**Kick-off: deep-rated ducted thruster**

Our dealers supply builders of ROVs, and of AUVs from 300 mm in diameter. They ask for a small auxiliary ducted underwater thruster that works at full ocean depth. We expect to sell 200 a year.

**Performance**
- 48 N of thrust ahead and 48 N astern, from 48 V DC and about 210 W.
- Depth 6,000 m, in seawater from -2 to 30 °C. On deck in the sun it can reach 60 °C.
- A line or weed may stop the propeller dead at full power. Nothing may break.
- 500 running hours between services.

**Size and strength**
- At most 120 mm across, apart from the lead, and 290 mm long, including the lead's turn to the side.
- At most 2.2 kg in air, ready to run.
- It gets knocked on deck: allow 200 N along the axis, anywhere on the duct's rim.

**What it fits**
- The vehicle holds it in a saddle clamp of 48 mm bore. Two 4 mm pins, 32.5 mm apart in line with the axis, stand 3 mm into the bore.
- The lead must reach a socket 250 mm away. This has eight contacts and an M30 x 1.5 thread.
- The motor driver stays in the vehicle. It feeds three phases and a 12 V supply, and wants three digital rotor-position signals back.

**Service**
- A dealer must be able to change the propeller and its bearings with hand tools, leaving everything sealed closed.

**Cost**
- Works cost below 1,900 euros, with no more than 10,000 euros of tooling in total.

We have our own lathes, mills, printers, welding bay, electronics bench and test tank. Regular suppliers do castings, mouldings, sheet metal, springs, grinding, heat treatment, plating and circuit boards. Use catalogue parts where they do the job.

The designer's answer:

**1. Matching the sea's pressure**

At 6,000 m the sea presses with 1,025 x 9.81 x 6,000 = 60 MPa. A dry housing would need thick walls everywhere, also between motor and propeller. I fill the unit with oil and let the sea press on the oil, so the walls carry only a small difference.

A separate bladder or piston would add a part and a seal. The lead can do the job: a soft polyurethane hose, 19.05 mm outside and 15.9 inside, carries the wires and gives way to the sea. About 110 ml of oil shrinks by some 5 ml at depth and in the cold. The free hose holds about 42 ml. I estimate that the oil stands up to 0.5 bar below the sea at depth, and 0.8 bar above its surroundings on a hot deck.

**2. Driving through a closed wall**

A shaft with a rotary seal is shorter on parts, but the seal wears, changing it means refilling, and a jammed propeller still needs a slipping clutch. Two rings of six magnets, with a closed can between them, answer all three.

The can's wall is 0.8 mm. If dry, it would see 60 x 24.6 / (2 x 0.8) = 920 MPa, far beyond grade 2 titanium. Even at yield, about 275 MPa, it would need 2.7 mm, and the 2.95 mm between magnet faces would grow to almost 5. With oil inside, 0.08 MPa gives about 1 MPa.

**3. Propeller size follows torque**

For the same thrust, torque rises roughly with diameter. A 90 mm propeller at 2,600 rpm needs about 0.50 N m, or 136 W. The ideal power for 48 N through its 50 cm² is 74 W, so this is believable. The 120 mm limit would admit about 103 mm, needing some 0.57 N m.

| Torque | N m |
|---|---|
| Propeller | 0.50 |
| Drag of the wet bearings, estimated | 0.04 |
| Motor, 0.65 rated, less oil drag and eddy loss | 0.60 |
| Coupling slips at, estimated | 1.05 |

The larger propeller would therefore overload this motor. The coupling has nearly twice the running torque, yet lets go when the propeller jams. The current is then about 8.5 A, through contacts rated at 10 A.

The three blades have lens sections, alike ahead and astern, with edges rounded to 0.5 mm. The hub sits round the coupling, which saves length.

**4. Two sets of bearings, one in oil and one in water**

The motor shaft runs in a 696 in front and a 608 behind. Circlips fix the 608. A wave spring, pressed from 4.5 to 2.5 mm at 10 N/mm, preloads the pair with 20 N and takes up length tolerances. The inner magnets overhang the 608. A third bearing in the can would have to line up across another joint.

The propeller has its own bearings, flushed by seawater:
- In front, a split PTFE ring runs on a zirconia sleeve. If the ring wears out, a lip touches the ceramic after 0.35 mm, before the 0.5 mm gap to the can closes.
- Behind, two flanged bushes of filled PEEK run on a stub axle and take thrust both ways, with 0.4 mm of end play.

The axle screws into a blind socket, so it needs no seal.

**5. A light duct on stiff struts**

The nozzle has about 135 cm³ of material: 0.19 kg in acetal, 0.6 kg in titanium. Titanium would take the unit to about 2.3 kg. An injection mould could use up the tooling money for 200 pieces a year, so the nozzle is turned from tube.

Three 6 mm struts carry it. A 200 N knock on the rim beside one strut loads it with about 220 N, on a 26.9 mm lever from its socket: 220 x 26.9 / 20.7 = 286 MPa. Soft 316 would bend; cold-drawn 316 yields at about 500. The model's parts list says only 316, so it must ask for cold-drawn bar. Steel sleeves carry the screws' clamping force past the acetal.

**6. Seams and mounting**

Tube, cap, rear housing, can and elbow are titanium, which stands seawater bare. Six O-rings seal the oil and two seal the magnets in the hub. No part turns against any of them. Hot oil pushes the cap with 0.08 x 1,419 mm² = 114 N, or 28 N on each of four radial M3 screws. These end in blind pockets outside the seal. Two blind holes, 4.2 mm wide and 3.5 mm deep, take the saddle's pins.

**7. Getting the lead round the corner**

A hose leaving straight ahead needs about 90 mm of bend radius, which would make the unit some 350 mm long. An elbow turns it within 29 mm, hose clamp included. A dowel stops the elbow from twisting.

Three Hall latches read a four-pole ring on the shaft's nose. A nylon guard keeps the wires off the turning hub. Slack in the cap lets it come off with the wires on.

**Making 200 a year**
- *Motor tube, front cap, rear housing, can:* turned titanium. Bearing seats, pilots and spigots that must agree are cut in one chucking.
- *Elbow:* milled titanium block with two turned stubs.
- *Bearing plate:* turned aluminium.
- *Shaft:* turned 420 stainless, hardened, with ground seats.
- *Sensor hub, coupling core, iron sleeve:* turned steel, which carries the magnets' flux. The core is milled to six flats.
- *Propeller:* investment cast 316. One wax die is cheaper over the years than milling blades from solid. The hub is then turned.
- *Magnet liner, stub axle, struts, nozzle sleeves:* turned 316.
- *Nozzle, carrier, tail cap, locking sleeve:* turned acetal. *Hose clamps:* milled acetal.
- *Wet bushes:* turned from filled PEEK, with milled waterways.
- *Wire guard:* printed PA12.
- *Hall board:* etched and reflowed, with no air pockets.
- *Bought:* motor kit, magnets, bearings, wave spring, seals, zirconia sleeve, guide ring, hose, connector with backshell, and fasteners.

**Assembly**
1. Bond the stator into the tube and clock it with its set screw. Fit the bearing plate and wave spring.
2. Build shaft, rotor, bearings and rear housing as one unit and slide it in.
3. Pin on the inner magnets, then screw on the can with its ceramic sleeve and axle.
4. Fit board, sensor hub and guard. Run the motor on the bench.
5. Fit elbow and cap, feed the wires through the hose, solder the connector and close the backshell.
6. Pump out the air, fill with oil and shut the plug.
7. Fit carrier and struts. Pot the outer magnets into the propeller under vacuum, add the tail cap, slide the hub on and lock its nut.
8. Screw on the nozzle and test in the tank.

For service, undo the M6 nut and draw the hub out backward. The 90 mm propeller passes the 93 mm throat, and bushes and guide ring come with it.

**Check against the brief**
- *48 N both ways at 210 W:* to be tested. The blades are symmetric, but the nozzle's two ends are not, so astern thrust needs measuring.
- *6,000 m and 60 °C on deck:* to be tested. The hose is the only compensator. At depth the oil stands slightly below the sea, so a leak would draw water in. This stays open: a higher filling pressure or a sprung compensator, to keep the oil above the sea, has to be worked out against the 0.8 bar on deck.
- *Seawater:* to be tested. The 316 parts have crevices, where seawater can eat into them. Which of them must change to super duplex has to be settled before release.
- *Jammed propeller:* to be tested; slip torque is an estimate. How long the winding bears 8.5 A, against 4.5 A running, must be worked out, and the driver set to stop in time.
- *500 hours:* to be tested. The thrust faces run at about 0.7 MPa and 1.9 m/s, and 0.7 x 1.9 = 1.3 MPa m/s is over ten times the usual dry limit of plain PTFE. The wet bushes are therefore of PEEK filled with carbon fibre, graphite and PTFE, which costs more. Dry, 1.3 would be too much for this too, so it depends on the seawater in the waterways. A wear test has to settle the grade, and show how the soft 316 stands up to the fibres.
- *Width:* met, 107 mm of 120.
- *Length:* met, 261 mm of 290, from hose clamp to axle end.
- *Mass:* met by estimate, 1.8 kg plus about 0.1 kg of oil, against 2.2 kg.
- *200 N knock:* the struts hold only in cold-drawn 316; the acetal rim is to be tested.
- *Saddle, socket and signals:* met. The body is 48 mm, the holes are 32.5 mm apart and the sleeve is M30 x 1.5. Eight contacts take three phases, 12 V, ground and three signals. Holes of 4 mm could jam on the saddle's 4 mm pins; at 4.2 mm they also forgive 0.2 mm of error in the pins' spacing.
- *Lead:* met, with about 280 mm of hose for 250 mm.
- *Service:* met for the propeller, bushes and guide ring; missed for the ceramic sleeve, which is bonded to the can. A removable fastening must replace the bond, so that the sleeve draws off backward over the axle. How to hold it on so thin a wall has to be worked out, and may cost some length.
- *Cost:* not costed. Parts and labour have yet to be priced against 1,900 euros, and the wax die against 10,000. The turned nozzle, printed guard, catalogue motor and bearings, and a single casting die serve it.

The model that follows still has the bonded ceramic sleeve. This must be changed before I can release it.

design.py (build123d, millimetres) builds the pieces and their assembly, and ends with product, the parts list, where each made piece names the folder of its shop programs. Its other words: bodies: what moves as one, the first standing still; joins: how the copies of a body hold; joints: a tree, each at 0 in the pose drawn; flexible: thin and springy; couples: gears, screws, belts and cables; springs: their two ends; cables: drawn only; order: each copy with the way it comes from, and how far; show: about six seconds of the product at work; stands: false if it is held, hung or bolted down; mounted: what a wall, door or bench holds; slack: loose by nature, but captive; tube: a soft hose that may be pinched shut; part_of: the larger machine; in_place: wound, tied or threaded where it sits; yearly: how many are made in a year; spec: the ratings, loads, sizes and flows of such a product; drives: what moves each axis. Part 1 of 2:

FILE: design.py
"""Ducted underwater thruster: oil filled, pressure compensated, driven through a magnetic coupling.

A station (_AT) is a distance along the thruster's axis from the front cap's face toward the propeller.
Angles run round that axis from the top toward the hose side. _D is a diameter, _R a radius, _L a length, _T a thickness.
"""
from math import atan2, cos, degrees, hypot, radians, sin, tan

from build123d import *


# Fits, seals and holes
SLIP = 0.05  # off a spigot that slides home or a seat that is glued
WET = 0.15
CLOSE = 0.03  # off a pilot that centres a bearing or a rotor
PRESS = 0.03
BEARING_PRESS, ROTOR_PRESS, DOWEL_PRESS = 0.005, 0.015, 0.02  # k5; n5; an undersize reamer
LEAD = 0.5  # lead-in chamfer
SEAL_RAMP = 1.4  # length of the 20 degree lead-in that an O-ring passes
EDGE = 0.3  # broken edge
CORD, GLAND_DEEP, GLAND_W = 1.5, 1.15, 2  # metric O-rings, 23% squeeze
THIN_CORD, THIN_GLAND_DEEP, THIN_GLAND_W = 1, 0.75, 1.4  # 25% squeeze
DRILL_POINT = 118
PITCH = {2: 0.4, 2.5: 0.45, 3: 0.5, 4: 0.7, 6: 1}  # ISO 261 coarse
SCREW_M, SCREW_L, SCREW_CLEAR, SCREW_CBORE = 2.5, 8, 2.9, 4.8  # the inside screws, except the Hall board's
SCREW_GRIP, SCREW_TAPPED, SCREW_DRILLED = 3, 6, 7
CAP_HEADS = {2: (3.8, 2, 1.5), 2.5: (4.5, 2.5, 2)}  # ISO 4762: head across, head high, key
TUBE_RING_BORE, CAN_RING_BORE, LINER_RING_BORE, HUB_RING_BORE, SHELL_RING_BORE = 39.5, 26, 35, 27, 20  # O-rings
PORT_M, PORT_PITCH, PORT_SHANK_L = 14, 1, 3  # the elbow's plain shank is the inner wall of its O-ring's gland
PORT_SEAL_D = PORT_M + 2 * GLAND_W

# Front cap
BODY_D, CAP_FACE_D, CAP_CONE_L, CAP_L, CAP_BLEND_R = 48, 39.4, 15, 38.5, 10
CAP_FLOOR_T, CAP_FLOOR_D, CAP_ROOM_D = 8, 39.5, 41
PORT_CLEAR, PORT_WALL_T, NUT_POCKET_D, NUT_FLATS, NUT_T = 14.1, 4.5, 25, 17, 4  # bulkhead port with room for a socket
SPIGOT_D, FRONT_SPIGOT_L, REAR_SPIGOT_L = 42.5, 14.5, 20
LAND_D, LAND_L = SPIGOT_D + 2 * LEAD, 6  # the radial screws break into a wider land, which the O-rings pass untouched
ELBOW_RISE, PLUG_DROP = 7, 12.5
PLUG_M, PLUG_L, PLUG_HEAD_D, PLUG_HEAD_T, PLUG_KEY = 6, 8, 10, 4, 4  # DIN 7984
PLUG_SEAL_D, PLUG_SEAL_DEEP = 8.5, 0.8
LOCK_M, LOCK_FROM_SEAM, LOCK_COUNT, LOCK_RIM_D = 3, 3.2, 4, 3.4
LOCK_L, SHORT_LOCK_L, LOCK_SUNK, LOCK_POCKET_D = 4, 3, 0.15, 3.2
FRONT_LOCK_ANGLE, MOUNT_ANGLE = -18, -57
GLAND_FROM_SEAM = 10

# Motor tube
TUBE_AT, HOUSING_AT = CAP_L - FRONT_SPIGOT_L, 85
TUBE_SEAM = HOUSING_AT - TUBE_AT
TUBE_L = TUBE_SEAM + REAR_SPIGOT_L
TUBE_GLANDS = (FRONT_SPIGOT_L - GLAND_FROM_SEAM, TUBE_SEAM + GLAND_FROM_SEAM)
MOUNT_AT, MOUNT_PITCH, MOUNT_D, MOUNT_RIM_D = 44, 32.5, 4.2, 4.8  # two blind holes take the pins of the vehicle's saddle clamp
MOUNT_DEEP = 3.5
WEB_AT, WEB_T, WEB_BORE, WINDING_ROOM_D = 40, 7.5, 28, 36

# Frameless motor
STATOR_AT, STATOR_D, STATOR_BORE, STACK_L, SLOTS = 55, 38, 21, 50, 6
TOOTH_W, SLOT_IN_D, SLOT_OUT_D = 4.5, 23, 32.5
WINDING_D, WINDING_BORE, WINDING_L = 34.5, 21.4, 6.5
LEAD_R, LEAD_ANGLE, LEAD_STEP, TERMINAL_D, TERMINAL_L = 11.7, -55, 20, 1.8, 2
LEAD_ANGLES = [LEAD_ANGLE + k * LEAD_STEP for k in (-1, 0, 1)]
ROTOR_D, ROTOR_CORE_D, ROTOR_BORE, POLE_GAP = 20, 15, 10, 2
STATOR_SCREW_AT, STATOR_SCREW_ANGLE, STATOR_GROOVE_R, STATOR_GROOVE_W = 100.5, 60, 18, 3.1  # a set screw in the stack's groove clocks it to the Hall board
KEY_W, KEY_L, KEY_SUNK, KEYWAY_DEEP = 3, 10, 1.8, 1.4  # DIN 6885 A
KEY_AT, KEY_ANGLE = STATOR_AT + 1 + KEY_L / 2, 45  # the key lies under a north pole, in line with the flat on the shaft's nose

# Bearings: bore, outside, width
FRONT_BEARING, FRONT_BEARING_AT = (6, 15, 5), 38  # 696
REAR_BEARING, REAR_BEARING_AT = (8, 22, 7), 121  # 608
WAVE_D, WAVE_BORE, WAVE_T, WAVE_TURNS, WAVE_ROOM, WAVE_FREE = 14.7, 11.5, 0.2, 3, 2.5, 4.5  # its long travel takes up the lengths of shaft, housings and bearings
BORE_CLIP_D, BORE_CLIP_T, SHAFT_CLIP_D, SHAFT_CLIP_T, CLIP_PLAY = 23, 1, 7.6, 0.8, 0.1  # DIN 472 for 22, DIN 471 for 8
BORE_CLIP_BACK, BORE_CLIP_EYE, SHAFT_CLIP_BACK, SHAFT_CLIP_EYE = 18.6, 1.6, 10.4, 1.2

# Bearing plate and Hall board
PLATE_BOSS_L, PLATE_PILOT_L, PLATE_D, PLATE_BORE = 4, 4, 37.6, 10
PLATE_AT, PLATE_L = WEB_AT - SCREW_GRIP - PLATE_BOSS_L, PLATE_BOSS_L + SCREW_GRIP + PLATE_PILOT_L
PLATE_SCREW_R, PLATE_SCREW_COUNT, PLATE_SCREW_ANGLE = 16.5, 3, 30
PASSAGE_D, OIL_ANGLES, LEAD_BUSH_BORE, LEAD_BUSH_RIM_D, LEAD_BUSH_RIM_T = 3, (60, 120, 240), 2.5, 3.9, 1
BOARD_D, BOARD_BORE, BOARD_T, BOARD_HOLE_D = 36, 7.5, 1.6, 2.2
BOARD_SCREW_M, BOARD_SCREW_L, BOARD_SCREW_R, BOARD_TAPPED, BOARD_DRILLED = 2, 12, LEAD_R, 6.2, 7.2
NOTCH_R, NOTCH_W = 9.4, 13
SPACER_D, SPACER_L = 4, 3
BOARD_AT = PLATE_AT - SPACER_L
HALL_R, HALL_ANGLE = 6.9, STATOR_SCREW_ANGLE + 180 / SLOTS  # each latch is in line with the middle of a slot, so the timing is alike ahead and astern
SOCKET_R, SOCKET_ANGLE, SOCKET_PITCH = 13.2, 55, 2  # JST PH, five ways
SOCKET, HALL_PLUG, SOCKET_FLOOR, SOCKET_KEY_W = (4.5, 11.9, 6), (3.5, 10.9, 6.8), 1.2, 5
SENSOR_D, SENSOR_BORE, SENSOR_T, SENSOR_AT = 15, 8, 2, 24
SENSOR_HUB_BORE, SENSOR_BOSS_L, SENSOR_FLAT_R, SENSOR_SCREW_L = 5, 4, 2, 5
SENSOR_HUB_AT = SENSOR_AT - SENSOR_BOSS_L
GUARD_BORE, GUARD_WALL, GUARD_GAP, GUARD_FOOT_W, GUARD_FOOT_T, GUARD_VENT_D = 17, 1, 0.7, 5, 2, 2  # keeps the wires off the turning hub
GUARD_L = BOARD_AT - BOARD_T - SENSOR_HUB_AT + GUARD_GAP + GUARD_WALL

# Rear housing, strut carrier and struts
HOUSING_D, CARRIER_AT, CARRIER_L, CARRIER_TAPER_L, CARRIER_END_D = 47, 122, 28, 11.5, 43
HOUSING_L, HOUSING_ROOM_D, HOUSING_ROOM_L, CARRIER_BORE, SHOULDER_BORE = 58, 41, 33, 40, 19
OILWAY_D, OILWAY_R, OIL_GAP = 2.3, 13.1, 0.6
STRUT_AT, STRUT_ANGLE, STRUT_COUNT, STRUT_TIP_R = 133, 45, 3, 46.9
STRUT_D = 6  # to leave a wall round the M4 thread
STRUT_ROOT_R, STRUT_ROOT_L, STRUT_LEAD, REAM_STOCK, REAM_SHORT = 12, 9, 0.7, 0.2, 0.5  # the rod's full section stands in a reamed socket
STRUT_M, STRUT_TAPPED, STRUT_DRILLED = 4, 7.5, 9
STRUT_L = STRUT_TIP_R - STRUT_ROOT_R

# Nozzle
NOZZLE_AT, NOZZLE_L, NOZZLE_D, NOZZLE_REAR_D, THROAT_D = 125, 71, 107, 105.4, 93
INLET_D, INLET_L, OUTLET_D, OUTLET_L, NOSE_R, TAIL_R = 100.4, 6, 100.2, 17, 2, 1.3
CSK_D, CSK_HEAD_D, CSK_SINK, CSK_CLEAR, CSK_SCREW_L = 9.4, 8.4, 0.5, 4.3, 12  # ISO 7046 M4
LIMITER_D, LIMITER_MOUTH_D = 7, 6  # a steel sleeve under each head takes the screw's pull to the strut, past the acetal
LIMITER_FLANGE_D, LIMITER_FLANGE_T = 8.5, 0.8  # the nozzle's wall lies between this flange and the screw's head, and so shuts the strut in
LIMITER_L = NOZZLE_D / 2 - CSK_SINK - (CSK_HEAD_D - LIMITER_MOUTH_D) / 2 - STRUT_TIP_R
SEAT_R, SEAT_CORNER_R = STRUT_TIP_R + LIMITER_FLANGE_T, 3.5  # shallow flats in which the flanges lie sunk
SEAT_W, SEAT_L = LIMITER_FLANGE_D + 2 * SEAT_CORNER_R, STRUT_AT - NOZZLE_AT + LIMITER_FLANGE_D / 2 + LEAD
AXIS_HEIGHT = NOZZLE_D / 2

# Can and stub axle
CAN_SPIGOT_D, CAN_SPIGOT_L, CAN_FLANGE_D, CAN_D, CAN_BORE, CAN_L, CAN_ROOM_L = 29, 5, 39.6, 24.6, 23, 65, 47
CAN_ROOT_D, CAN_END_T, CAN_CONE_L = 27, 3, 4
CAN_AT = HOUSING_AT + HOUSING_L - CAN_SPIGOT_L
CAN_SCREW_R, CAN_SCREW_COUNT, CAN_SCREW_ANGLE = 17, 6, STRUT_ANGLE - 30
AXLE_STEM_M, AXLE_STEM_PITCH, AXLE_STEM_L, AXLE_PILOT_D, AXLE_PILOT_L, AXLE_RELIEF_D, RELIEF_W = 8, 1, 13, 10, 3.5, 6.6, 2
CAN_PILOT_L, CAN_TAPPED, CAN_DRILLED = 4, 14.5, 16  # the axle's socket is blind: it needs no seal, and the axle is changed with the oil in
AXLE_FLANGE_D, AXLE_FLANGE_T, AXLE_FLATS = 20, 2.5, 17
JOURNAL_D, AXLE_M, AXLE_THREAD_L, RETAINER_SEAT_D, RETAINER_SEAT_L = 9, 6, 12, 6.3, 1.2
THRUST_D, THRUST_T, END_PLAY = 16, 2.5, 0.2  # the flanges of the two wet bushes take the thrust
WATERWAY_W, WATERWAY_DEEP, WATERWAY_ANGLES = 2.5, 0.6, (45, 135)
THRUST_FLATS, NEST_PLAY, NEST_DEEP, NEST_R = 14.5, 0.2, 1.5, 4  # flats make the bushes turn with the hub
BOSS_L, BUSH_D, BUSH_L, BUSH_PRESS, BUSH_LEAD = 9, 12, 4, 0.08, 1.2
WEAR_AT, WEAR_BORE, WEAR_D, WEAR_L = 148.5, 25, 28, 8  # the hub's front bearing runs on a ceramic sleeve
GUIDE_AT, GUIDE_T, GUIDE_GROOVE_W, GUIDE_W, GUIDE_GAP = 154, 1.55, 4, 3.8, 4  # ISO 10766 section; split, so that it can't shrink tight at depth
GUIDE_BORE = WEAR_D + WET
GUIDE_D = GUIDE_BORE + 2 * GUIDE_T
GUIDE_LIP_D = 28.7  # if the ring wears out, this lip meets the ceramic before the liner can meet the can
GUIDE_PIN_R, GUIDE_PIN_L = 14.4, 4  # a pin in the ring's gap turns it with the hub; water passes beside it
AXLE_AT = CAN_AT + CAN_L - AXLE_STEM_L
JOURNAL_AT, JOURNAL_L = CAN_AT + CAN_L + AXLE_FLANGE_T, BOSS_L + 2 * (THRUST_T + END_PLAY)
BOSS_AT, RETAINER_AT = JOURNAL_AT + THRUST_T + END_PLAY, JOURNAL_AT + JOURNAL_L
AXLE_L = RETAINER_AT - AXLE_AT + AXLE_THREAD_L
RETAINER = (6.4, 17, 3)  # DIN 7349 M6

# Magnetic coupling: six poles, 2.95 between the magnets' faces; it carries 0.54 N m and slips at about 1.05
MAGNET_AT, MAGNET_L, INNER_MAGNET_W, OUTER_MAGNET_W, MAGNET_T, POLES = 159, 25, 6, 8, 2, 6
CORE_AT, CORE_BORE, CORE_HUB_D, CORE_HUB_L, CORE_D, CORE_FLATS = 150, 7, 14, 7, 21, 17.4
CORE_L = MAGNET_AT + MAGNET_L - CORE_AT
PIN_D, PIN_WALL, PIN_L, PIN_AT = 2, 0.4, 12, CORE_AT + CORE_HUB_L / 2  # ISO 8752
LINER_BORE, LINER_TAIL_D, LINER_FLATS, LINER_CORNER_D, IRON_BORE, IRON_D = 25.6, 27.2, 27.3, 31.8, 32.8, 37
LINER_RING_AT, HUB_RING_AT = 157, 186.5  # two O-rings shut the outer magnets' room
RUNNER_D, RUNNER_L, POTTING_ANGLE = 35, 0.8, 90  # epoxy is drawn in under vacuum, by one port and a ring runner, until it stands in the other
POTTING_PLUG_L, POTTING_TAPPED = 3, 4.5

# Shaft
SHAFT_NECK_D, SHAFT_COLLAR_D, SHAFT_RELIEF, CENTRE_DEEP = 8, 12, 0.2, 2.2
SHAFT_AT = SENSOR_HUB_AT
SHAFT_L = CORE_AT + CORE_L - SHAFT_AT

# Propeller: left hand, sections alike ahead and astern; at 2,600 rpm it takes about 0.5 N m and gives 48 N with the nozzle
HUB_AT, HUB_D, PROPELLER_D, BLADE_AT, BLADE_COUNT, BLADE_ANGLE = 151, 42, 90, 161, 3, -19
BLADE_PITCH, BLADE_SPAN, BLADE_CORNER_R, BLADE_ROOT_R = 90, 50, 4, 1
BLADE_ROWS = [(16, 3.6), (26, 3), (36, 2.4), (46, 1.8)]  # distance out and thickness in the middle
BLADE_EDGE_R = 0.5  # both edges are fully round, and as thin as the casting fills
HUB_L, HUB_SPIGOT_D, HUB_SPIGOT_L = 42.5, 38, 1.5
TAIL_LIP_L, TAIL_ROOM_D, TAIL_STRAIGHT_L, TAIL_END_D, TAIL_SCREW_R, TAIL_POCKET_W = 1.4, 23, 7.5, 28, 16.3, 6.5
TAIL_WASHER = (2.7, 6, 0.5)  # ISO 7089 M2.5
FLUSH_D, FLUSH_R, FLUSH_COUNT, FLUSH_ANGLE = 2, 10.2, 2, 90  # cooling water runs along the can and out through the tail cap
TAIL_AT = HUB_AT + HUB_L - TAIL_LIP_L
TAIL_L = BOSS_AT + BOSS_L + NEST_DEEP - TAIL_AT

# Elbow, hose and clamps
ELBOW_W, ELBOW_L, ELBOW_EDGE_R, COLLAR_D, COLLAR_L = 21, 24, 1.5, 20.6, 2
STEM_L, STEM_BORE, BARB_BORE, BORE_PAST = 9.5, 10, 12.5, 3.5
DOWEL_D, DOWEL_L, DOWEL_SUNK, DOWEL_SPOT = 3, 10, 5, (-8, 8)  # ISO 2338; it clocks the elbow and takes the twist of the hose
DOWEL_CLEAR, DOWEL_HOLE_L = 3.1, 3.2  # blind in the cap
BARB_L, BARB_CREST_D, BARB_COUNT, BARB_PITCH, BARB_BACK = 20, 16.7, 3, 5, 0.7  # for 5/8 inch hose
HOSE_AT, HOSE_START = ELBOW_W / 2 - ELBOW_L - COLLAR_L, ELBOW_W / 2 + COLLAR_L
HOSE_D, HOSE_FIRST_L, HOSE_LAST_L = 19.05, 23.5, 23
HOSE_BORE = 15.9  # the thin wall is the compensator: it holds 42 ml, and gives up the 5 ml that the oil loses at 6,000 m for under 0.5 bar
HOSE_BENDS = [(99.5, -3.5, 53), (162.5, 103, 29.5), (158, 135.5, 26)]  # where its three bends end
CLAMP_BORE, CLAMP_D, CLAMP_W, CLAMP_FROM_END, CLAMP_TURNS = 18.8, 23.5, 8, 3.5, (4, 133)
CLAMP_WAIST_ANGLE, CLAMP_CHEEK, CLAMP_CORNER, CLAMP_TOP, CLAMP_BEVEL = 20, (12.3, 14), (10.7, 21.6), 23.3, 0.5
CLAMP_SLIT, CLAMP_SLIT_W = [(-0.4, 8), (-10.4, 23)], 0.9
CLAMP_DIMPLE, DIMPLE_D, DIMPLE_DEEP = (6.5, 17.5), 5.5, 0.5
CLAMP_SCREW_UP, CLAMP_SCREW_SEAT, CLAMP_SCREW_L, CLAMP_CLEAR_L = 12.5, 2.8, 12, 6.7
CLAMP_TAPPED, CLAMP_DRILLED = 12.8, 13.6  # from the screw's seat

# Connector and locking sleeve
NECK_D, NECK_L, SHELL_D, SHELL_L, INSERT_D, INSERT_TAIL_D, INSERT_FOOT = 20, 4.5, 24.5, 31, 20, 18.2, 25
BACKSHELL_L, BACKSHELL_ROOM_D, BACKSHELL_CONE_L = 23, 20, 8  # the backshell is screwed on after the wires are soldered
SHELL_M, SHELL_PITCH, SHELL_THREAD_L, SHELL_SEAL_D, SHELL_SEAL_L = 22, 1, 5, 22.5, 5
SHELL_FOOT, SHELL_GLAND = BACKSHELL_L - SHELL_SEAL_L - SHELL_THREAD_L, BACKSHELL_L - SHELL_SEAL_L / 2
CUP_D, CUP_BORE, CUP_L = 2.6, 1.9, 4  # solder cups for 1.5 mm2, standing free behind the shell
CONTACT_COUNT, CONTACT_D, CONTACT_R, CONTACT_L = 8, 3.6, 7.2, 15.5
KEY_PIN_D, KEY_PIN_R = 3, 2.5  # it mates one way only
GRIP_D, GRIP_L, SLEEVE_M, SLEEVE_PITCH, SLEEVE_L, SLEEVE_RELIEF_D, SLEEVE_RELIEF_W = 36.5, 22.5, 30, 1.5, 34, 28, 2.5
FLUTE_COUNT, FLUTE_D, FLUTE_DEEP = 10, 12, 1.2
SLEEVE_FLANGE_T, SLEEVE_PLAY = 4, 0.5

# Wires: diameter, colour and place round the bundle (0 is the inside of the elbow's bend)
PHASE_WIRES = [(2.4, "#d8381c", 122), (2.4, "#d8381c", 180), (2.4, "#e8d428", 238)]
HALL_WIRES = [(1.4, "#e07818", -70), (1.4, "#3c9632", -35), (1.4, "#ece6b0", 0), (1.4, "#e8d428", 35), (1.4, "#1c1c1c", 70)]
LOOSE_R, WIRE_LAY = 4.7, 230
BUNDLE_R, BUNDLE_AT, ELBOW_BEND_R = 2.5, 5.5, 7.5  # in the elbow
# Slack in the cap lets cap and connector come off with the wires on: loop radius, its drop below the elbow, bend into the elbow
PHASE_LOOP, HALL_LOOP = (7.2, 13.5, 9.4), (6, 17, 8)


def polar(radius, angle):
    return radius * cos(radians(angle)), radius * sin(radians(angle))


def around(count, first=0):
    return [first + 360 * k / count for k in range(count)]


def radial(radius, angle, z):
    """A place beside the axis whose own z points outward."""
    return Rot(0, 0, angle) * Pos(radius, 0, z) * Rot(0, 90, 0)


def half_section(*corners):
    """The sketch of a turned piece. A corner is (diameter, z), with "c" and a chamfer or "r" and a radius if it has one."""
    with BuildSketch(Plane.XZ) as section:
        with BuildLine():
            Polyline(*[(d / 2, z) for d, z, *_ in corners], close=True)
        make_face()
        for d, z, *corner in corners:
            if corner:
                vertex = section.vertices().sort_by_distance((d / 2, z, 0))[0]
                if corner[0] == "c":
                    chamfer(vertex, corner[1])
                else:
                    fillet(vertex, corner[1])
    return section.sketch


def ring_section(bore, outside, length, start=0):
    return half_section((bore, start), (outside, start), (outside, start + length), (bore, start + length))


def gland_section(bore, middle, deep=GLAND_DEEP, width=GLAND_W):
    """An O-ring's groove in a spigot that goes into that bore; with a negative depth, in the bore itself."""
    return ring_section(*sorted((bore - 2 * deep, bore)), width, middle - width / 2)


def point_length(d):
    return d / 2 / tan(radians(DRILL_POINT / 2))


def drilled_hole(d, depth):
    """A blind hole down from z = 0, with the drill's point."""
    with BuildPart() as hole:
        revolve(half_section((0, 0), (0, -depth - point_length(d)), (d, -depth), (d, 0)), Axis.Z)
    return hole.part


def countersunk_hole(d, rim, depth):
    """A hole down from z = 0, with a 90 degree countersink that is rim across there."""
    with BuildPart() as hole:
        revolve(half_section((0, -depth), (d, -depth), (d, (d - rim) / 2), (rim + 2, 1), (0, 1)), Axis.Z)
    return hole.part


def tapped_hole(m, tapped, drilled):
    """A blind thread down from z = 0, with its tap drill."""
    core = m - PITCH[m]
    with BuildPart() as hole:
        tip = drilled + point_length(core)
        revolve(half_section((0, 0), (0, -tip), (core, -drilled), (core, -tapped), (m, -tapped), (m, 0)), Axis.Z)
    return hole.part


def barb_corners(way):
    """The outline of a hose barb from its root at z = 0, along +z or -z."""
    corners = [(HOSE_BORE, 0)]
    for k in range(BARB_COUNT, 0, -1):
        foot = BARB_L - k * BARB_PITCH
        corners += [(HOSE_BORE, way * foot), (BARB_CREST_D, way * (foot + BARB_BACK))]
    return corners + [(HOSE_BORE - 2 * LEAD, way * BARB_L)]


# ---------------------------------------------------------------- housing

def make_front_cap():
    seat = TUBE_AT - EDGE
    with BuildPart() as cap:
        revolve(half_section((0, 0), (CAP_FACE_D, 0), (BODY_D, CAP_CONE_L, "r", CAP_BLEND_R), (BODY_D, CAP_L, "c", EDGE / 2),
                             (LAND_D, CAP_L, "c", EDGE), (LAND_D, CAP_L - LAND_L), (SPIGOT_D, CAP_L - LAND_L - SEAL_RAMP), (SPIGOT_D, seat),
                             (CAP_ROOM_D, seat), (CAP_ROOM_D, CAP_CONE_L), (CAP_FLOOR_D, CAP_FLOOR_T), (0, CAP_FLOOR_T)), Axis.Z)
        with Locations(Pos(ELBOW_RISE, 0) * Rot(180, 0, 0)):
            CounterBoreHole(PORT_CLEAR / 2, PORT_SEAL_D / 2, GLAND_DEEP, CAP_FLOOR_T)
        with Locations(Pos(ELBOW_RISE, 0) * Pos(*DOWEL_SPOT) * Rot(180, 0, 0)):
            Hole(DOWEL_CLEAR / 2, DOWEL_HOLE_L)
        with Locations((ELBOW_RISE, 0, CAP_FLOOR_T)):
            Hole(NUT_POCKET_D / 2, CAP_FLOOR_T - PORT_WALL_T)
        with Locations(Pos(-PLUG_DROP, 0) * Rot(180, 0, 0)):
            CounterBoreHole(PLUG_M / 2, PLUG_SEAL_D / 2, PLUG_SEAL_DEEP, CAP_FLOOR_T)
        with Locations(*[radial(BODY_D / 2, a, CAP_L - LOCK_FROM_SEAM) for a in around(LOCK_COUNT, FRONT_LOCK_ANGLE)]):
            add(countersunk_hole(LOCK_M, LOCK_RIM_D, LOCK_L), mode=Mode.SUBTRACT)
    return cap.part


def lock_places():
    """Tip radius, angle and station of the radial screws at both seams. They work as shear pins."""
    return ([(BODY_D / 2 - LOCK_SUNK - LOCK_L, a, CAP_L - LOCK_FROM_SEAM) for a in around(LOCK_COUNT, FRONT_LOCK_ANGLE)]
            + [(HOUSING_D / 2 - LOCK_SUNK - SHORT_LOCK_L, a, HOUSING_AT + LOCK_FROM_SEAM) for a in around(LOCK_COUNT, MOUNT_ANGLE)])


def make_motor_tube():
    spigot, web, stator = SPIGOT_D - SLIP, WEB_AT - TUBE_AT, STATOR_AT - TUBE_AT
    land, land_l, seat = LAND_D - SLIP, LAND_L - EDGE, STATOR_D + SLIP
    with BuildPart() as tube:
        revolve(half_section((STATOR_D, 0, "c", EDGE), (spigot, 0, "c", LEAD), (spigot, FRONT_SPIGOT_L - land_l), (land, FRONT_SPIGOT_L - land_l, "c", EDGE),
                             (land, FRONT_SPIGOT_L), (BODY_D, FRONT_SPIGOT_L, "c", EDGE / 2), (BODY_D, TUBE_SEAM, "c", 0.7), (land, TUBE_SEAM),
                             (land, TUBE_SEAM + land_l, "c", EDGE), (spigot, TUBE_SEAM + land_l), (spigot, TUBE_L, "c", LEAD), (seat, TUBE_L, "c", LEAD),
                             (seat, stator), (WINDING_ROOM_D, stator), (WINDING_ROOM_D, web + WEB_T), (WEB_BORE, web + WEB_T, "c", EDGE),
                             (WEB_BORE, web, "c", EDGE), (STATOR_D, web)), Axis.Z)
        for middle in TUBE_GLANDS:
            revolve(gland_section(SPIGOT_D, middle), Axis.Z, mode=Mode.SUBTRACT)
        with Locations(*[radial(tip, a, at - TUBE_AT) for tip, a, at in lock_places()]):  # blind, so that no screw reaches the oil
            Cylinder(LOCK_POCKET_D / 2, LOCK_L, align=(Align.CENTER, Align.CENTER, Align.MIN), mode=Mode.SUBTRACT)
        with Locations(*[radial(BODY_D / 2, MOUNT_ANGLE, MOUNT_AT - TUBE_AT + k * MOUNT_PITCH) for k in (0, 1)]):
            add(countersunk_hole(MOUNT_D, MOUNT_RIM_D, MOUNT_DEEP), mode=Mode.SUBTRACT)
        with Locations(radial(SPIGOT_D / 2, STATOR_SCREW_ANGLE, STATOR_SCREW_AT - TUBE_AT)):  # on the oil side of the seal
            add(countersunk_hole(LOCK_M, LOCK_RIM_D, LOCK_L), mode=Mode.SUBTRACT)
        with Locations((0, 0, web + WEB_T / 2)), PolarLocations(PLATE_SCREW_R, PLATE_SCREW_COUNT, PLATE_SCREW_ANGLE):
            Cylinder(SCREW_M / 2, WEB_T, mode=Mode.SUBTRACT)
    return tube.part


def make_rear_housing():
    step, nose, skirt = CARRIER_AT - HOUSING_AT, CARRIER_BORE - SLIP, REAR_SPIGOT_L + EDGE
    seat, socket = REAR_BEARING_AT + REAR_BEARING[2] - HOUSING_AT, HOUSING_L - CAN_SPIGOT_L - OIL_GAP
    screw_hole = tapped_hole(SCREW_M, SCREW_TAPPED, SCREW_DRILLED)
    with BuildPart() as housing:
        revolve(half_section((LAND_D, 0, "c", EDGE), (HOUSING_D, 0, "c", EDGE / 2), (HOUSING_D, step), (nose, step), (nose, HOUSING_L, "c", LEAD),
                             (CAN_SPIGOT_D, HOUSING_L, "c", LEAD), (CAN_SPIGOT_D, socket), (SHOULDER_BORE, socket), (SHOULDER_BORE, seat),
                             (REAR_BEARING[1], seat), (REAR_BEARING[1], HOUSING_ROOM_L, "c", EDGE), (HOUSING_ROOM_D, HOUSING_ROOM_L),
                             (HOUSING_ROOM_D, skirt), (SPIGOT_D, skirt), (SPIGOT_D, LAND_L + SEAL_RAMP), (LAND_D, LAND_L)), Axis.Z)
        revolve(ring_section(SHOULDER_BORE, BORE_CLIP_D, BORE_CLIP_T + CLIP_PLAY, REAR_BEARING_AT - HOUSING_AT - BORE_CLIP_T - CLIP_PLAY), Axis.Z, mode=Mode.SUBTRACT)
        with Locations(*[radial(HOUSING_D / 2, a, LOCK_FROM_SEAM) for a in around(LOCK_COUNT, MOUNT_ANGLE)]):
            add(countersunk_hole(LOCK_M, LOCK_RIM_D, LOCK_L), mode=Mode.SUBTRACT)
        with Locations((0, 0, HOUSING_L)), PolarLocations(CAN_SCREW_R, CAN_SCREW_COUNT, CAN_SCREW_ANGLE):
            add(screw_hole, mode=Mode.SUBTRACT)
        with Locations((0, 0, (HOUSING_ROOM_L + socket) / 2)), PolarLocations(OILWAY_R, STRUT_COUNT, STRUT_ANGLE + 60):
            Cylinder(OILWAY_D / 2, socket - HOUSING_ROOM_L, mode=Mode.SUBTRACT)
        with Locations(*[radial(STRUT_ROOT_R, a, STRUT_AT - HOUSING_AT) for a in around(STRUT_COUNT, STRUT_ANGLE)]):
            Cylinder((STRUT_D - REAM_STOCK) / 2, STRUT_ROOT_L, align=(Align.CENTER, Align.CENTER, Align.MIN), mode=Mode.SUBTRACT)
            with Locations((0, 0, REAM_SHORT)):
                Cylinder(STRUT_D / 2, STRUT_ROOT_L, align=(Align.CENTER, Align.CENTER, Align.MIN), mode=Mode.SUBTRACT)
    return housing.part


def make_bearing_plate():
    face, pilot, floor = PLATE_BOSS_L + SCREW_GRIP, WEB_BORE - CLOSE, FRONT_BEARING_AT - WAVE_ROOM - PLATE_AT
    board_hole = tapped_hole(BOARD_SCREW_M, BOARD_TAPPED, BOARD_DRILLED)
    with BuildPart() as plate:
        revolve(half_section((PLATE_BORE, 0), (WEB_BORE, 0, "c", EDGE), (WEB_BORE, PLATE_BOSS_L), (PLATE_D, PLATE_BOSS_L), (PLATE_D, face, "c", LEAD),
                             (pilot, face), (pilot, PLATE_L, "c", EDGE), (FRONT_BEARING[1], PLATE_L, "c", LEAD), (FRONT_BEARING[1], floor),
                             (PLATE_BORE, floor)), Axis.Z)
        with PolarLocations(PLATE_SCREW_R, PLATE_SCREW_COUNT, PLATE_SCREW_ANGLE):
            Hole(SCREW_CLEAR / 2)
        with Locations(*[polar(LEAD_R, a) for a in (*LEAD_ANGLES, *OIL_ANGLES)]):
            Hole(PASSAGE_D / 2)
        with Locations(Rot(180, 0, 0)), PolarLocations(BOARD_SCREW_R, 2):
            add(board_hole, mode=Mode.SUBTRACT)
    return plate.part


def make_hall_board():
    """Its parts face the cap, so its own angles run the other way round."""
    with BuildPart() as board:
        with BuildSketch():
            Circle(BOARD_D / 2)
            Circle(BOARD_BORE / 2, mode=Mode.SUBTRACT)
            with PolarLocations(NOTCH_R + NOTCH_W / 2, 1, -LEAD_ANGLE):  # way for the phase wires
                RectangleRounded(NOTCH_W, NOTCH_W, 1.5, mode=Mode.SUBTRACT)
            with PolarLocations(BOARD_SCREW_R, 2):
                Circle(BOARD_HOLE_D / 2, mode=Mode.SUBTRACT)
        extrude(amount=BOARD_T)
    return board.part


def make_wire_guard():
    """It stands on the Hall board on two feet; its rim clears the board's parts."""
    outside = GUARD_BORE + 2 * GUARD_WALL
    with BuildPart() as guard:
        with BuildSketch():
            SlotCenterToCenter(2 * BOARD_SCREW_R, GUARD_FOOT_W)
            Circle(GUARD_BORE / 2, mode=Mode.SUBTRACT)
            with PolarLocations(BOARD_SCREW_R, 2):
                Circle(BOARD_HOLE_D / 2, mode=Mode.SUBTRACT)
        extrude(amount=GUARD_FOOT_T)
        revolve(half_section((GUARD_BORE, GUARD_FOOT_T), (outside, GUARD_FOOT_T), (outside, GUARD_L, "r", 2 * GUARD_WALL), (GUARD_VENT_D, GUARD_L),
                             (GUARD_VENT_D, GUARD_L - GUARD_WALL), (GUARD_BORE, GUARD_L - GUARD_WALL, "r", GUARD_WALL)), Axis.Z)
    return guard.part


def make_can():
    spigot, flange, seat, shoulder = CAN_SPIGOT_D - SLIP, CAN_SPIGOT_L + SCREW_GRIP, WEAR_BORE - SLIP, WEAR_AT - CAN_AT
    end, core = CAN_ROOM_L + CAN_END_T, AXLE_STEM_M - AXLE_STEM_PITCH
    with BuildPart() as can:
        revolve(half_section((CAN_BORE, 0, "c", LEAD), (spigot, 0, "c", LEAD), (spigot, CAN_SPIGOT_L), (CAN_FLANGE_D, CAN_SPIGOT_L, "c", EDGE),
                             (CAN_FLANGE_D, flange, "c", EDGE), (CAN_ROOT_D, flange, "r", 1), (CAN_ROOT_D, shoulder), (seat, shoulder),
                             (seat, shoulder + WEAR_L), (CAN_D, shoulder + WEAR_L + 1), (CAN_D, end), (AXLE_FLANGE_D, end + CAN_CONE_L),
                             (AXLE_FLANGE_D, CAN_L, "c", EDGE), (0, CAN_L), (0, CAN_ROOM_L), (CAN_BORE, CAN_ROOM_L)), Axis.Z)
        socket = [(0, 0), (AXLE_PILOT_D + 2 * EDGE, 0), (AXLE_PILOT_D, EDGE), (AXLE_PILOT_D, CAN_PILOT_L), (AXLE_STEM_M, CAN_PILOT_L),
                  (AXLE_STEM_M, CAN_TAPPED), (core, CAN_TAPPED), (core, CAN_DRILLED), (0, CAN_DRILLED)]
        revolve(half_section(*[(d, CAN_L - deep) for d, deep in socket]), Axis.Z, mode=Mode.SUBTRACT)
        revolve(gland_section(CAN_SPIGOT_D, CAN_SPIGOT_L / 2), Axis.Z, mode=Mode.SUBTRACT)
        with PolarLocations(CAN_SCREW_R, CAN_SCREW_COUNT, CAN_SCREW_ANGLE):
            Hole(SCREW_CLEAR / 2)
    return can.part


def make_stub_axle():
    flange, shoulder, journal = AXLE_STEM_L + AXLE_FLANGE_T, AXLE_L - AXLE_THREAD_L, JOURNAL_D - WET
    pilot, neck, seat = AXLE_PILOT_D - CLOSE, AXLE_STEM_L - AXLE_PILOT_L, shoulder + RETAINER_SEAT_L
    with BuildPart() as axle:
        revolve(half_section((0, 0), (AXLE_STEM_M, 0, "c", 0.7), (AXLE_STEM_M, neck), (pilot, neck, "c", EDGE), (pilot, AXLE_STEM_L),
                             (AXLE_FLANGE_D, AXLE_STEM_L, "c", EDGE), (AXLE_FLANGE_D, flange, "c", EDGE), (journal, flange), (journal, shoulder, "c", EDGE),
                             (RETAINER_SEAT_D, shoulder), (RETAINER_SEAT_D, seat), (AXLE_M, seat + LEAD), (AXLE_M, AXLE_L, "c", 0.7), (0, AXLE_L)), Axis.Z)
        revolve(ring_section(AXLE_RELIEF_D, AXLE_STEM_M, RELIEF_W, neck - RELIEF_W), Axis.Z, mode=Mode.SUBTRACT)
        with Locations((0, 0, AXLE_STEM_L)), PolarLocations(AXLE_FLATS / 2, 2, 90):  # spanner flats
            Box(AXLE_FLANGE_T, AXLE_FLANGE_D, AXLE_FLANGE_T, align=(Align.MIN, Align.CENTER, Align.MIN), mode=Mode.SUBTRACT)
    return axle.part


# ---------------------------------------------------------------- motor shaft and coupling

def shaft_steps():
    """Diameter and end of each step from the nose, and whether it is ground."""
    front, rear = FRONT_BEARING_AT + FRONT_BEARING[2], REAR_BEARING_AT + REAR_BEARING[2]
    steps = [(SENSOR_HUB_BORE - CLOSE, SENSOR_AT + SENSOR_T, True),
             (FRONT_BEARING[0] - SHAFT_RELIEF, FRONT_BEARING_AT - 1, False),
             (FRONT_BEARING[0] + BEARING_PRESS, front, True),
             (SHAFT_NECK_D, STATOR_AT - 1, False),
             (ROTOR_BORE + ROTOR_PRESS, STATOR_AT + STACK_L, True),
             (SHAFT_COLLAR_D, REAR_BEARING_AT, False),
             (REAR_BEARING[0] + BEARING_PRESS, rear + 3, True),
             (REAR_BEARING[0] - SHAFT_RELIEF, CORE_AT, False),
             (CORE_BORE - CLOSE, CORE_AT + CORE_L, True)]
    return [(d, at - SHAFT_AT, ground) for d, at, ground in steps]


def make_shaft():
    steps, centre = shaft_steps(), 2 * CENTRE_DEEP * tan(radians(30))
    corners = [(0, CENTRE_DEEP), (centre, 0), (steps[0][0], 0, "c", EDGE)]
    for (d, z, _), (next_d, _, _) in zip(steps, steps[1:]):
        ramp = LEAD if abs(next_d - d) < LEAD else 0  # from a relief up to its seat
        lead = ("c", EDGE) if abs(next_d - d) > 1.5 else ()
        corners += [(d, z - ramp), (next_d, z, *lead)] if next_d > d else [(d, z, *lead), (next_d, z + ramp)]
    with BuildPart() as shaft:
        revolve(half_section(*corners, (steps[-1][0], SHAFT_L, "c", EDGE), (centre, SHAFT_L), (0, SHAFT_L - CENTRE_DEEP)), Axis.Z)
        revolve(ring_section(SHAFT_CLIP_D, SHAFT_COLLAR_D, SHAFT_CLIP_T + CLIP_PLAY, REAR_BEARING_AT + REAR_BEARING[2] - SHAFT_AT), Axis.Z, mode=Mode.SUBTRACT)
        with Locations(radial(0, 90, PIN_AT - SHAFT_AT)):
            Hole(PIN_D / 2)
        with BuildSketch(radial(ROTOR_BORE / 2 - KEY_SUNK, KEY_ANGLE, KEY_AT - SHAFT_AT)):
            SlotOverall(KEY_L, KEY_W)
        extrude(amount=KEY_W, mode=Mode.SUBTRACT)
        with PolarLocations(SENSOR_FLAT_R, 1, KEY_ANGLE):  # flat for the sensor hub's set screw
            Box(SENSOR_HUB_BORE, SENSOR_HUB_BORE, SENSOR_BOSS_L, align=(Align.MIN, Align.CENTER, Align.MIN), mode=Mode.SUBTRACT)
    return shaft.part


def make_sensor_hub():
    spigot, end = SENSOR_BORE - 2 * SLIP, SENSOR_BOSS_L + SENSOR_T
    with BuildPart() as hub:
        revolve(half_section((SENSOR_HUB_BORE, 0), (SENSOR_D, 0), (SENSOR_D, SENSOR_BOSS_L), (spigot, SENSOR_BOSS_L), (spigot, end, "c", EDGE),
                             (SENSOR_HUB_BORE, end, "c", EDGE / 2)), Axis.Z)
        with Locations(radial(SENSOR_D / 2, 0, SENSOR_BOSS_L / 2)):
            Hole(SCREW_M / 2, SENSOR_D / 2)
    return hub.part


def make_coupling_core():
    collar = CORE_L - MAGNET_L
    with BuildPart() as core:
        revolve(half_section((CORE_BORE, 0, "c", EDGE / 2), (CORE_HUB_D, 0, "c", LEAD), (CORE_HUB_D, CORE_HUB_L), (CORE_D, CORE_HUB_L, "c", EDGE),
                             (CORE_D, CORE_L), (CORE_BORE, CORE_L)), Axis.Z)
        with BuildSketch(Plane.XY.offset(collar)):  # a flat for each magnet
            Circle(CORE_D)
            RegularPolygon(CORE_FLATS / 2, POLES, major_radius=False, rotation=180 / POLES, mode=Mode.SUBTRACT)
        extrude(amount=MAGNET_L, mode=Mode.SUBTRACT)
        with Locations(radial(0, 90, PIN_AT - CORE_AT)):
            Hole(PIN_D / 2)
    return core.part


def make_magnet_liner():
    flange, recess, tail = MAGNET_AT - HUB_AT, WEAR_AT + WEAR_L + 1 - HUB_AT, LINER_TAIL_D - SLIP
    with BuildPart() as liner:
        revolve(half_section((GUIDE_LIP_D, 0, "c", EDGE), (IRON_D - SLIP, 0), (IRON_D - SLIP, flange, "c", EDGE), (LINER_CORNER_D, flange),
                             (LINER_CORNER_D, flange + MAGNET_L), (tail, flange + MAGNET_L), (tail, HUB_L - SEAL_RAMP), (tail - 2 * EDGE, HUB_L),
                             (LINER_BORE, HUB_L), (LINER_BORE, recess, "c", LEAD), (GUIDE_LIP_D, recess)), Axis.Z)
        revolve(ring_section(GUIDE_BORE, GUIDE_D, GUIDE_GROOVE_W, GUIDE_AT - HUB_AT - GUIDE_GROOVE_W / 2), Axis.Z, mode=Mode.SUBTRACT)
        revolve(gland_section(IRON_D, LINER_RING_AT - HUB_AT, THIN_GLAND_DEEP, THIN_GLAND_W), Axis.Z, mode=Mode.SUBTRACT)
        with Locations(radial(IRON_D / 2, 0, GUIDE_AT - HUB_AT)):
            Hole(PIN_D / 2, GUIDE_PIN_L)
        with BuildSketch(Plane.XY.offset(flange)):  # a flat for each magnet
            Circle(IRON_D)
            RegularPolygon(LINER_FLATS / 2, POLES, major_radius=False, rotation=180 / POLES, mode=Mode.SUBTRACT)
        extrude(amount=MAGNET_L, mode=Mode.SUBTRACT)
    return liner.part


def make_iron_sleeve():
    with BuildPart() as sleeve:
        revolve(half_section((IRON_BORE, 0, "c", EDGE), (IRON_D - SLIP, 0, "c", EDGE), (IRON_D - SLIP, MAGNET_L, "c", EDGE), (IRON_BORE, MAGNET_L, "c", EDGE)), Axis.Z)
    return sleeve.part


# ---------------------------------------------------------------- propeller

def blade_rise(angle):
    """Height of a blade's pitch surface in the propeller, so many degrees from the blade's middle."""
    return BLADE_AT - HUB_AT - BLADE_PITCH * angle / 360


def blade_section(chord, thick):
    """A lens of two arcs, with a round nose at each end."""
    centre = chord / 2 - BLADE_EDGE_R
    x, y = polar(BLADE_EDGE_R, 90 - 2 * degrees(atan2(thick / 2 - BLADE_EDGE_R, centre)))
    with BuildSketch() as section:
        with BuildLine():
            for side in (1, -1):
                end = side * (centre + x)
                ThreePointArc((-end, side * y), (0, side * thick / 2), (end, side * y))
                ThreePointArc((end, side * y), (side * chord / 2, 0), (end, -side * y))
        make_face()
    return section.sketch


def make_blade():
    rise, half = BLADE_PITCH * BLADE_SPAN / 360, BLADE_SPAN / 2 + 0.5  # the plan trims only root, tip and corners
    sections = []
    for out, thick in BLADE_ROWS:
        width = 2 * out * tan(radians(BLADE_SPAN / 2))
        sections.append(Plane.YZ.offset(out) * Location((0, blade_rise(0)), -degrees(atan2(rise, width))) * blade_section(hypot(width, rise), thick))
    with BuildPart() as blade:
        loft(sections)
        with BuildSketch() as plan:
            with BuildLine():
                root, tip = (HUB_D + IRON_D) / 4, PROPELLER_D / 2
                for radius, side in ((root, half), (tip, -half)):
                    ThreePointArc(polar(radius, -half), (radius, 0), polar(radius, half))
                    Line(polar(root, side), polar(tip, side))
            make_face()
            fillet(plan.vertices().group_by(Axis.X)[-1], BLADE_CORNER_R)
        extrude(amount=HUB_L, mode=Mode.INTERSECT)
    return blade.part


def make_propeller():
    blade, screw_hole = make_blade(), tapped_hole(SCREW_M, SCREW_TAPPED, SCREW_DRILLED)
    room, step, spigot = MAGNET_AT + MAGNET_L - HUB_AT, HUB_L - HUB_SPIGOT_L, HUB_SPIGOT_D - SLIP
    port = tapped_hole(SCREW_M, POTTING_TAPPED, HUB_L - room)
    with BuildPart() as propeller:
        revolve(half_section((IRON_D + 2 * LEAD, 0), (HUB_D, 0), (HUB_D, step), (spigot, step), (spigot, HUB_L, "c", LEAD), (LINER_TAIL_D, HUB_L),
                             (LINER_TAIL_D, room + RUNNER_L, "c", EDGE), (RUNNER_D, room + RUNNER_L), (RUNNER_D, room), (IRON_D, room), (IRON_D, SEAL_RAMP)), Axis.Z)
        with PolarLocations(0, BLADE_COUNT, 180 / BLADE_COUNT):
            add(blade)
        barrel = propeller.faces().filter_by(GeomType.CYLINDER).sort_by_distance((HUB_D / 2, 0, room))[0]
        fillet([edge for root in barrel.inner_wires() for edge in root.edges()], BLADE_ROOT_R)
        with Locations((0, 0, HUB_L)), PolarLocations(TAIL_SCREW_R, BLADE_COUNT, 180 / BLADE_COUNT):
            add(screw_hole, mode=Mode.SUBTRACT)
        with Locations((0, 0, HUB_L)), PolarLocations(TAIL_SCREW_R, 2, POTTING_ANGLE):
            add(port, mode=Mode.SUBTRACT)
        revolve(gland_section(LINER_TAIL_D - SLIP, HUB_RING_AT - HUB_AT, -THIN_GLAND_DEEP, THIN_GLAND_W), Axis.Z, mode=Mode.SUBTRACT)
    return propeller.part


def make_potting():
    """The cured epoxy round the outer magnets, in the runner and in both ports up to their plugs."""
    face = HUB_AT + HUB_L - MAGNET_AT
    port = tapped_hole(SCREW_M, POTTING_TAPPED - POTTING_PLUG_L - LOCK_SUNK, face - MAGNET_L - RUNNER_L - POTTING_PLUG_L - LOCK_SUNK)
    with BuildPart() as potting:
        with BuildSketch():
            Circle(IRON_BORE / 2)
            RegularPolygon(LINER_FLATS / 2, POLES, major_radius=False, rotation=180 / POLES, mode=Mode.SUBTRACT)
            with PolarLocations((LINER_FLATS + MAGNET_T) / 2, POLES):
                Rectangle(MAGNET_T, OUTER_MAGNET_W, mode=Mode.SUBTRACT)
        extrude(amount=MAGNET_L)
        revolve(ring_section(LINER_TAIL_D - SLIP, RUNNER_D, RUNNER_L, MAGNET_L), Axis.Z)
        with Locations((0, 0, face - POTTING_PLUG_L - LOCK_SUNK)), PolarLocations(TAIL_SCREW_R, 2, POTTING_ANGLE):
            add(port)
    return potting.part


def make_tail_cap():
    boss = TAIL_L - BOSS_L - 2 * NEST_DEEP
    with BuildPart() as cap:
        revolve(half_section((HUB_SPIGOT_D, 0, "c", EDGE), (HUB_D, 0), (HUB_D, TAIL_STRAIGHT_L, "r", 10), (TAIL_END_D, TAIL_L, "r", 2),
                             (THRUST_FLATS, TAIL_L), (THRUST_FLATS, TAIL_L - NEST_DEEP), (BUSH_D, TAIL_L - NEST_DEEP, "c", EDGE),
                             (BUSH_D, boss + NEST_DEEP, "c", EDGE), (THRUST_FLATS, boss + NEST_DEEP), (THRUST_FLATS, boss), (TAIL_ROOM_D, boss),
                             (TAIL_ROOM_D, TAIL_LIP_L, "c", LEAD), (HUB_SPIGOT_D, TAIL_LIP_L)), Axis.Z)
        with BuildSketch(Plane.XY.offset(TAIL_LIP_L + SCREW_GRIP)):  # open pockets for the screw heads
            with PolarLocations(TAIL_SCREW_R + TAIL_POCKET_W, BLADE_COUNT, 180 / BLADE_COUNT):
                SlotCenterToCenter(2 * TAIL_POCKET_W, TAIL_POCKET_W)
        extrude(amount=TAIL_L, mode=Mode.SUBTRACT)
        with PolarLocations(TAIL_SCREW_R, BLADE_COUNT, 180 / BLADE_COUNT):
            Hole(SCREW_CLEAR / 2)
        with BuildSketch(Plane.XY.offset(boss), Plane.XY.offset(TAIL_L - NEST_DEEP)):  # nests of the bushes' flanges
            RectangleRounded(THRUST_D + NEST_PLAY, THRUST_FLATS + NEST_PLAY, NEST_R)
        extrude(amount=NEST_DEEP, mode=Mode.SUBTRACT)
        with PolarLocations(FLUSH_R, FLUSH_COUNT, FLUSH_ANGLE):
            Hole(FLUSH_D / 2)
    return cap.part


def make_wet_bush():
    """Its flange stands on z = 0. The bore closes by about half the press, as the acetal round it gives way too; the rest adds to the running play."""
    bore, seat = JOURNAL_D + BUSH_PRESS, BUSH_D + BUSH_PRESS
    with BuildPart() as bush:
        revolve(half_section((bore, -BUSH_L, "c", EDGE), (seat, -BUSH_L, "c", EDGE), (seat, 0), (THRUST_D, 0), (THRUST_D, THRUST_T),
                             (bore, THRUST_T, "c", BUSH_LEAD)), Axis.Z)
        Box(2 * THRUST_D, THRUST_FLATS, 3 * BUSH_L, mode=Mode.INTERSECT)
        with BuildSketch(Plane.XY.offset(THRUST_T)):  # waterways in the face that runs on steel
            for angle in WATERWAY_ANGLES:
                Rectangle(2 * THRUST_D, WATERWAY_W, rotation=angle)
        extrude(amount=-WATERWAY_DEEP, mode=Mode.SUBTRACT)
    return bush.part

# ---------------------------------------------------------------- nozzle

def make_strut_carrier():
    with BuildPart() as carrier:
        revolve(half_section((CARRIER_BORE, 0, "c", LEAD), (HOUSING_D, 0), (HOUSING_D, CARRIER_L - CARRIER_TAPER_L), (CARRIER_END_D, CARRIER_L),
                             (CARRIER_BORE, CARRIER_L)), Axis.Z)
        with Locations(*[radial(HOUSING_D / 2, a, STRUT_AT - CARRIER_AT) for a in around(STRUT_COUNT, STRUT_ANGLE)]):
            Hole(STRUT_D / 2 + SLIP, STRUT_D)
    return carrier.part


def make_strut():
    screw_hole = tapped_hole(STRUT_M, STRUT_TAPPED, STRUT_DRILLED)
    with BuildPart() as strut:
        revolve(half_section((0, 0), (STRUT_D - SLIP, 0, "c", STRUT_LEAD), (STRUT_D - SLIP, STRUT_ROOT_L), (STRUT_D, STRUT_ROOT_L + LEAD),
                             (STRUT_D, STRUT_L), (0, STRUT_L)), Axis.Z)
        with Locations((0, 0, STRUT_L)):
            add(screw_hole, mode=Mode.SUBTRACT)
    return strut.part


def make_nozzle():
    with BuildPart() as nozzle:
        revolve(half_section((INLET_D, 0, "r", NOSE_R), (NOZZLE_D, 0, "r", NOSE_R), (NOZZLE_D, NOZZLE_L / 3, "r", 800), (NOZZLE_REAR_D, NOZZLE_L, "r", TAIL_R),
                             (OUTLET_D, NOZZLE_L, "r", TAIL_R), (THROAT_D, NOZZLE_L - OUTLET_L, "r", 60), (THROAT_D, INLET_L, "r", 8)), Axis.Z)
        with BuildSketch():
            with PolarLocations(SEAT_R - SEAT_W / 2, STRUT_COUNT, STRUT_ANGLE):
                RectangleRounded(SEAT_W, SEAT_W, SEAT_CORNER_R)
        extrude(amount=SEAT_L, mode=Mode.SUBTRACT)
        with Locations(*[radial(NOZZLE_D / 2, a, STRUT_AT - NOZZLE_AT) for a in around(STRUT_COUNT, STRUT_ANGLE)]):
            add(countersunk_hole(LIMITER_D, CSK_D, CSK_SCREW_L), mode=Mode.SUBTRACT)
    return nozzle.part


def make_nozzle_sleeve():
    outside = LIMITER_D + BUSH_PRESS
    with BuildPart() as sleeve:
        revolve(half_section((CSK_CLEAR, 0), (LIMITER_FLANGE_D, 0, "c", EDGE), (LIMITER_FLANGE_D, LIMITER_FLANGE_T), (outside, LIMITER_FLANGE_T),
                             (outside, LIMITER_L, "c", EDGE), (LIMITER_MOUTH_D, LIMITER_L),
                             (CSK_CLEAR, LIMITER_L - (LIMITER_MOUTH_D - CSK_CLEAR) / 2)), Axis.Z)
    return sleeve.part


# ---------------------------------------------------------------- elbow, hose and connector

def make_elbow():
    stem_bore, barb_bore = drilled_hole(STEM_BORE, STEM_L - HOSE_AT + BORE_PAST), drilled_hole(BARB_BORE, HOSE_START + BARB_L)
    with BuildPart() as barb:
        revolve(half_section((0, -COLLAR_L), (COLLAR_D, -COLLAR_L), (COLLAR_D, 0, "c", EDGE), *barb_corners(1), (0, BARB_L)), Axis.Z)
    with BuildPart() as elbow:
        with Locations((0, 0, -COLLAR_L)):
            Box(ELBOW_W, ELBOW_W, ELBOW_L, align=(Align.CENTER, Align.CENTER, Align.MAX))
        turned = elbow.edges().group_by(Axis.Z)[-1] + elbow.edges().group_by(Axis.Y)[-1]
        fillet([edge for edge in elbow.edges() if edge not in turned], ELBOW_EDGE_R)
        revolve(half_section((0, -COLLAR_L), (COLLAR_D, -COLLAR_L), (COLLAR_D, 0), (PORT_M, 0), (PORT_M, STEM_L, "c", 0.7), (0, STEM_L)), Axis.Z)
        with Locations(DOWEL_SPOT):
            Hole((DOWEL_D - REAM_STOCK) / 2, COLLAR_L + DOWEL_SUNK + REAM_SHORT)
            Hole((DOWEL_D - DOWEL_PRESS) / 2, COLLAR_L + DOWEL_SUNK)
        with Locations(Pos(0, HOSE_START, HOSE_AT) * Rot(-90, 0, 0)):
            add(barb.part)
            with Locations((0, 0, BARB_L)):
                add(barb_bore, mode=Mode.SUBTRACT)
        with Locations((0, 0, STEM_L)):
            add(stem_bore, mode=Mode.SUBTRACT)
        mouths = [elbow.faces().sort_by(axis)[-1].inner_wires()[0].edge() for axis in (Axis.Y, Axis.Z)]
        chamfer(mouths, EDGE)  # the wires pass here
    return elbow.part


def clamp_outline():
    waist = polar(CLAMP_D / 2, CLAMP_WAIST_ANGLE)
    with BuildSketch() as outline:
        with BuildLine():
            for side in (1, -1):
                ThreePointArc([(side * x, y) for x, y in (waist, CLAMP_CHEEK, CLAMP_CORNER)])
            ThreePointArc(CLAMP_CORNER, (0, CLAMP_TOP), (-CLAMP_CORNER[0], CLAMP_CORNER[1]))
            ThreePointArc(waist, (0, -CLAMP_D / 2), (-waist[0], waist[1]))
        make_face()
        fillet(outline.vertices().group_by(Axis.Y)[0], 10)
        fillet(outline.vertices().group_by(Axis.Y)[-1], 1)
    return outline.sketch


CLAMP_SCREW_PLACE = Pos(CLAMP_SCREW_SEAT, CLAMP_SCREW_UP, CLAMP_W / 2) * Rot(0, 90, 0)


def make_hose_clamp():
    screw_hole = tapped_hole(SCREW_M, CLAMP_TAPPED, CLAMP_DRILLED)
    with BuildPart() as clamp:
        extrude(clamp_outline(), CLAMP_W, dir=(0, 0, 1))
        chamfer(clamp.edges().filter_by(GeomType.CIRCLE), CLAMP_BEVEL)
        with BuildSketch():
            Circle(CLAMP_BORE / 2)
            SlotCenterPoint((Vector(CLAMP_SLIT[0]) + Vector(CLAMP_SLIT[1])) / 2, CLAMP_SLIT[1], CLAMP_SLIT_W)
        extrude(amount=CLAMP_W, mode=Mode.SUBTRACT)
        with Locations(CLAMP_DIMPLE):
            Hole(DIMPLE_D / 2, DIMPLE_DEEP)
        with Locations(CLAMP_SCREW_PLACE):
            Cylinder(SCREW_CBORE / 2, CLAMP_D, align=(Align.CENTER, Align.CENTER, Align.MIN), mode=Mode.SUBTRACT)
            Hole(SCREW_CLEAR / 2, CLAMP_CLEAR_L)
            add(screw_hole, mode=Mode.SUBTRACT)
    return clamp.part


def make_locking_sleeve():
    neck, room = NECK_D + SLEEVE_PLAY, SHELL_D + SLEEVE_PLAY
    with BuildPart() as sleeve:
        revolve(half_section((neck, 0, "c", LEAD), (GRIP_D, 0, "r", 2), (GRIP_D, GRIP_L, "r", 1), (SLEEVE_M, GRIP_L), (SLEEVE_M, SLEEVE_L, "c", 1),
                             (room, SLEEVE_L, "c", LEAD), (room, SLEEVE_FLANGE_T), (neck, SLEEVE_FLANGE_T)), Axis.Z)
        revolve(ring_section(SLEEVE_RELIEF_D, SLEEVE_M, SLEEVE_RELIEF_W, GRIP_L), Axis.Z, mode=Mode.SUBTRACT)
        with BuildSketch():
            with PolarLocations((GRIP_D + FLUTE_D) / 2 - FLUTE_DEEP, FLUTE_COUNT, 180 / FLUTE_COUNT):
                Circle(FLUTE_D / 2)
        extrude(amount=GRIP_L, mode=Mode.SUBTRACT)
    return sleeve.part


def hose_line():
    start = Vector(HOSE_START, HOSE_AT, AXIS_HEIGHT + ELBOW_RISE)
    with BuildLine() as line:
        run = Line(start, start + Vector(HOSE_FIRST_L, 0, 0))
        for end in HOSE_BENDS:
            run = TangentArc(run @ 1, end, tangent=run % 1)
        Line(run @ 1, run @ 1 + (run % 1) * HOSE_LAST_L)
    return line.wire()


HOSE_LINE = hose_line()
HOSE_L = HOSE_LINE.length


def on_hose(along):
    """A place so far along the hose: z runs with the hose, y is up."""
    way = HOSE_LINE % (along / HOSE_L)
    return Plane(HOSE_LINE @ (along / HOSE_L), x_dir=Vector(0, 0, 1).cross(way), z_dir=way).location


# ---------------------------------------------------------------- bought parts

def make_hose():
    with BuildPart() as hose:
        with BuildSketch():
            Circle(HOSE_D / 2)
            Circle(HOSE_BORE / 2, mode=Mode.SUBTRACT)
        sweep(path=HOSE_LINE.moved(on_hose(0).inverse()))
    return hose.part
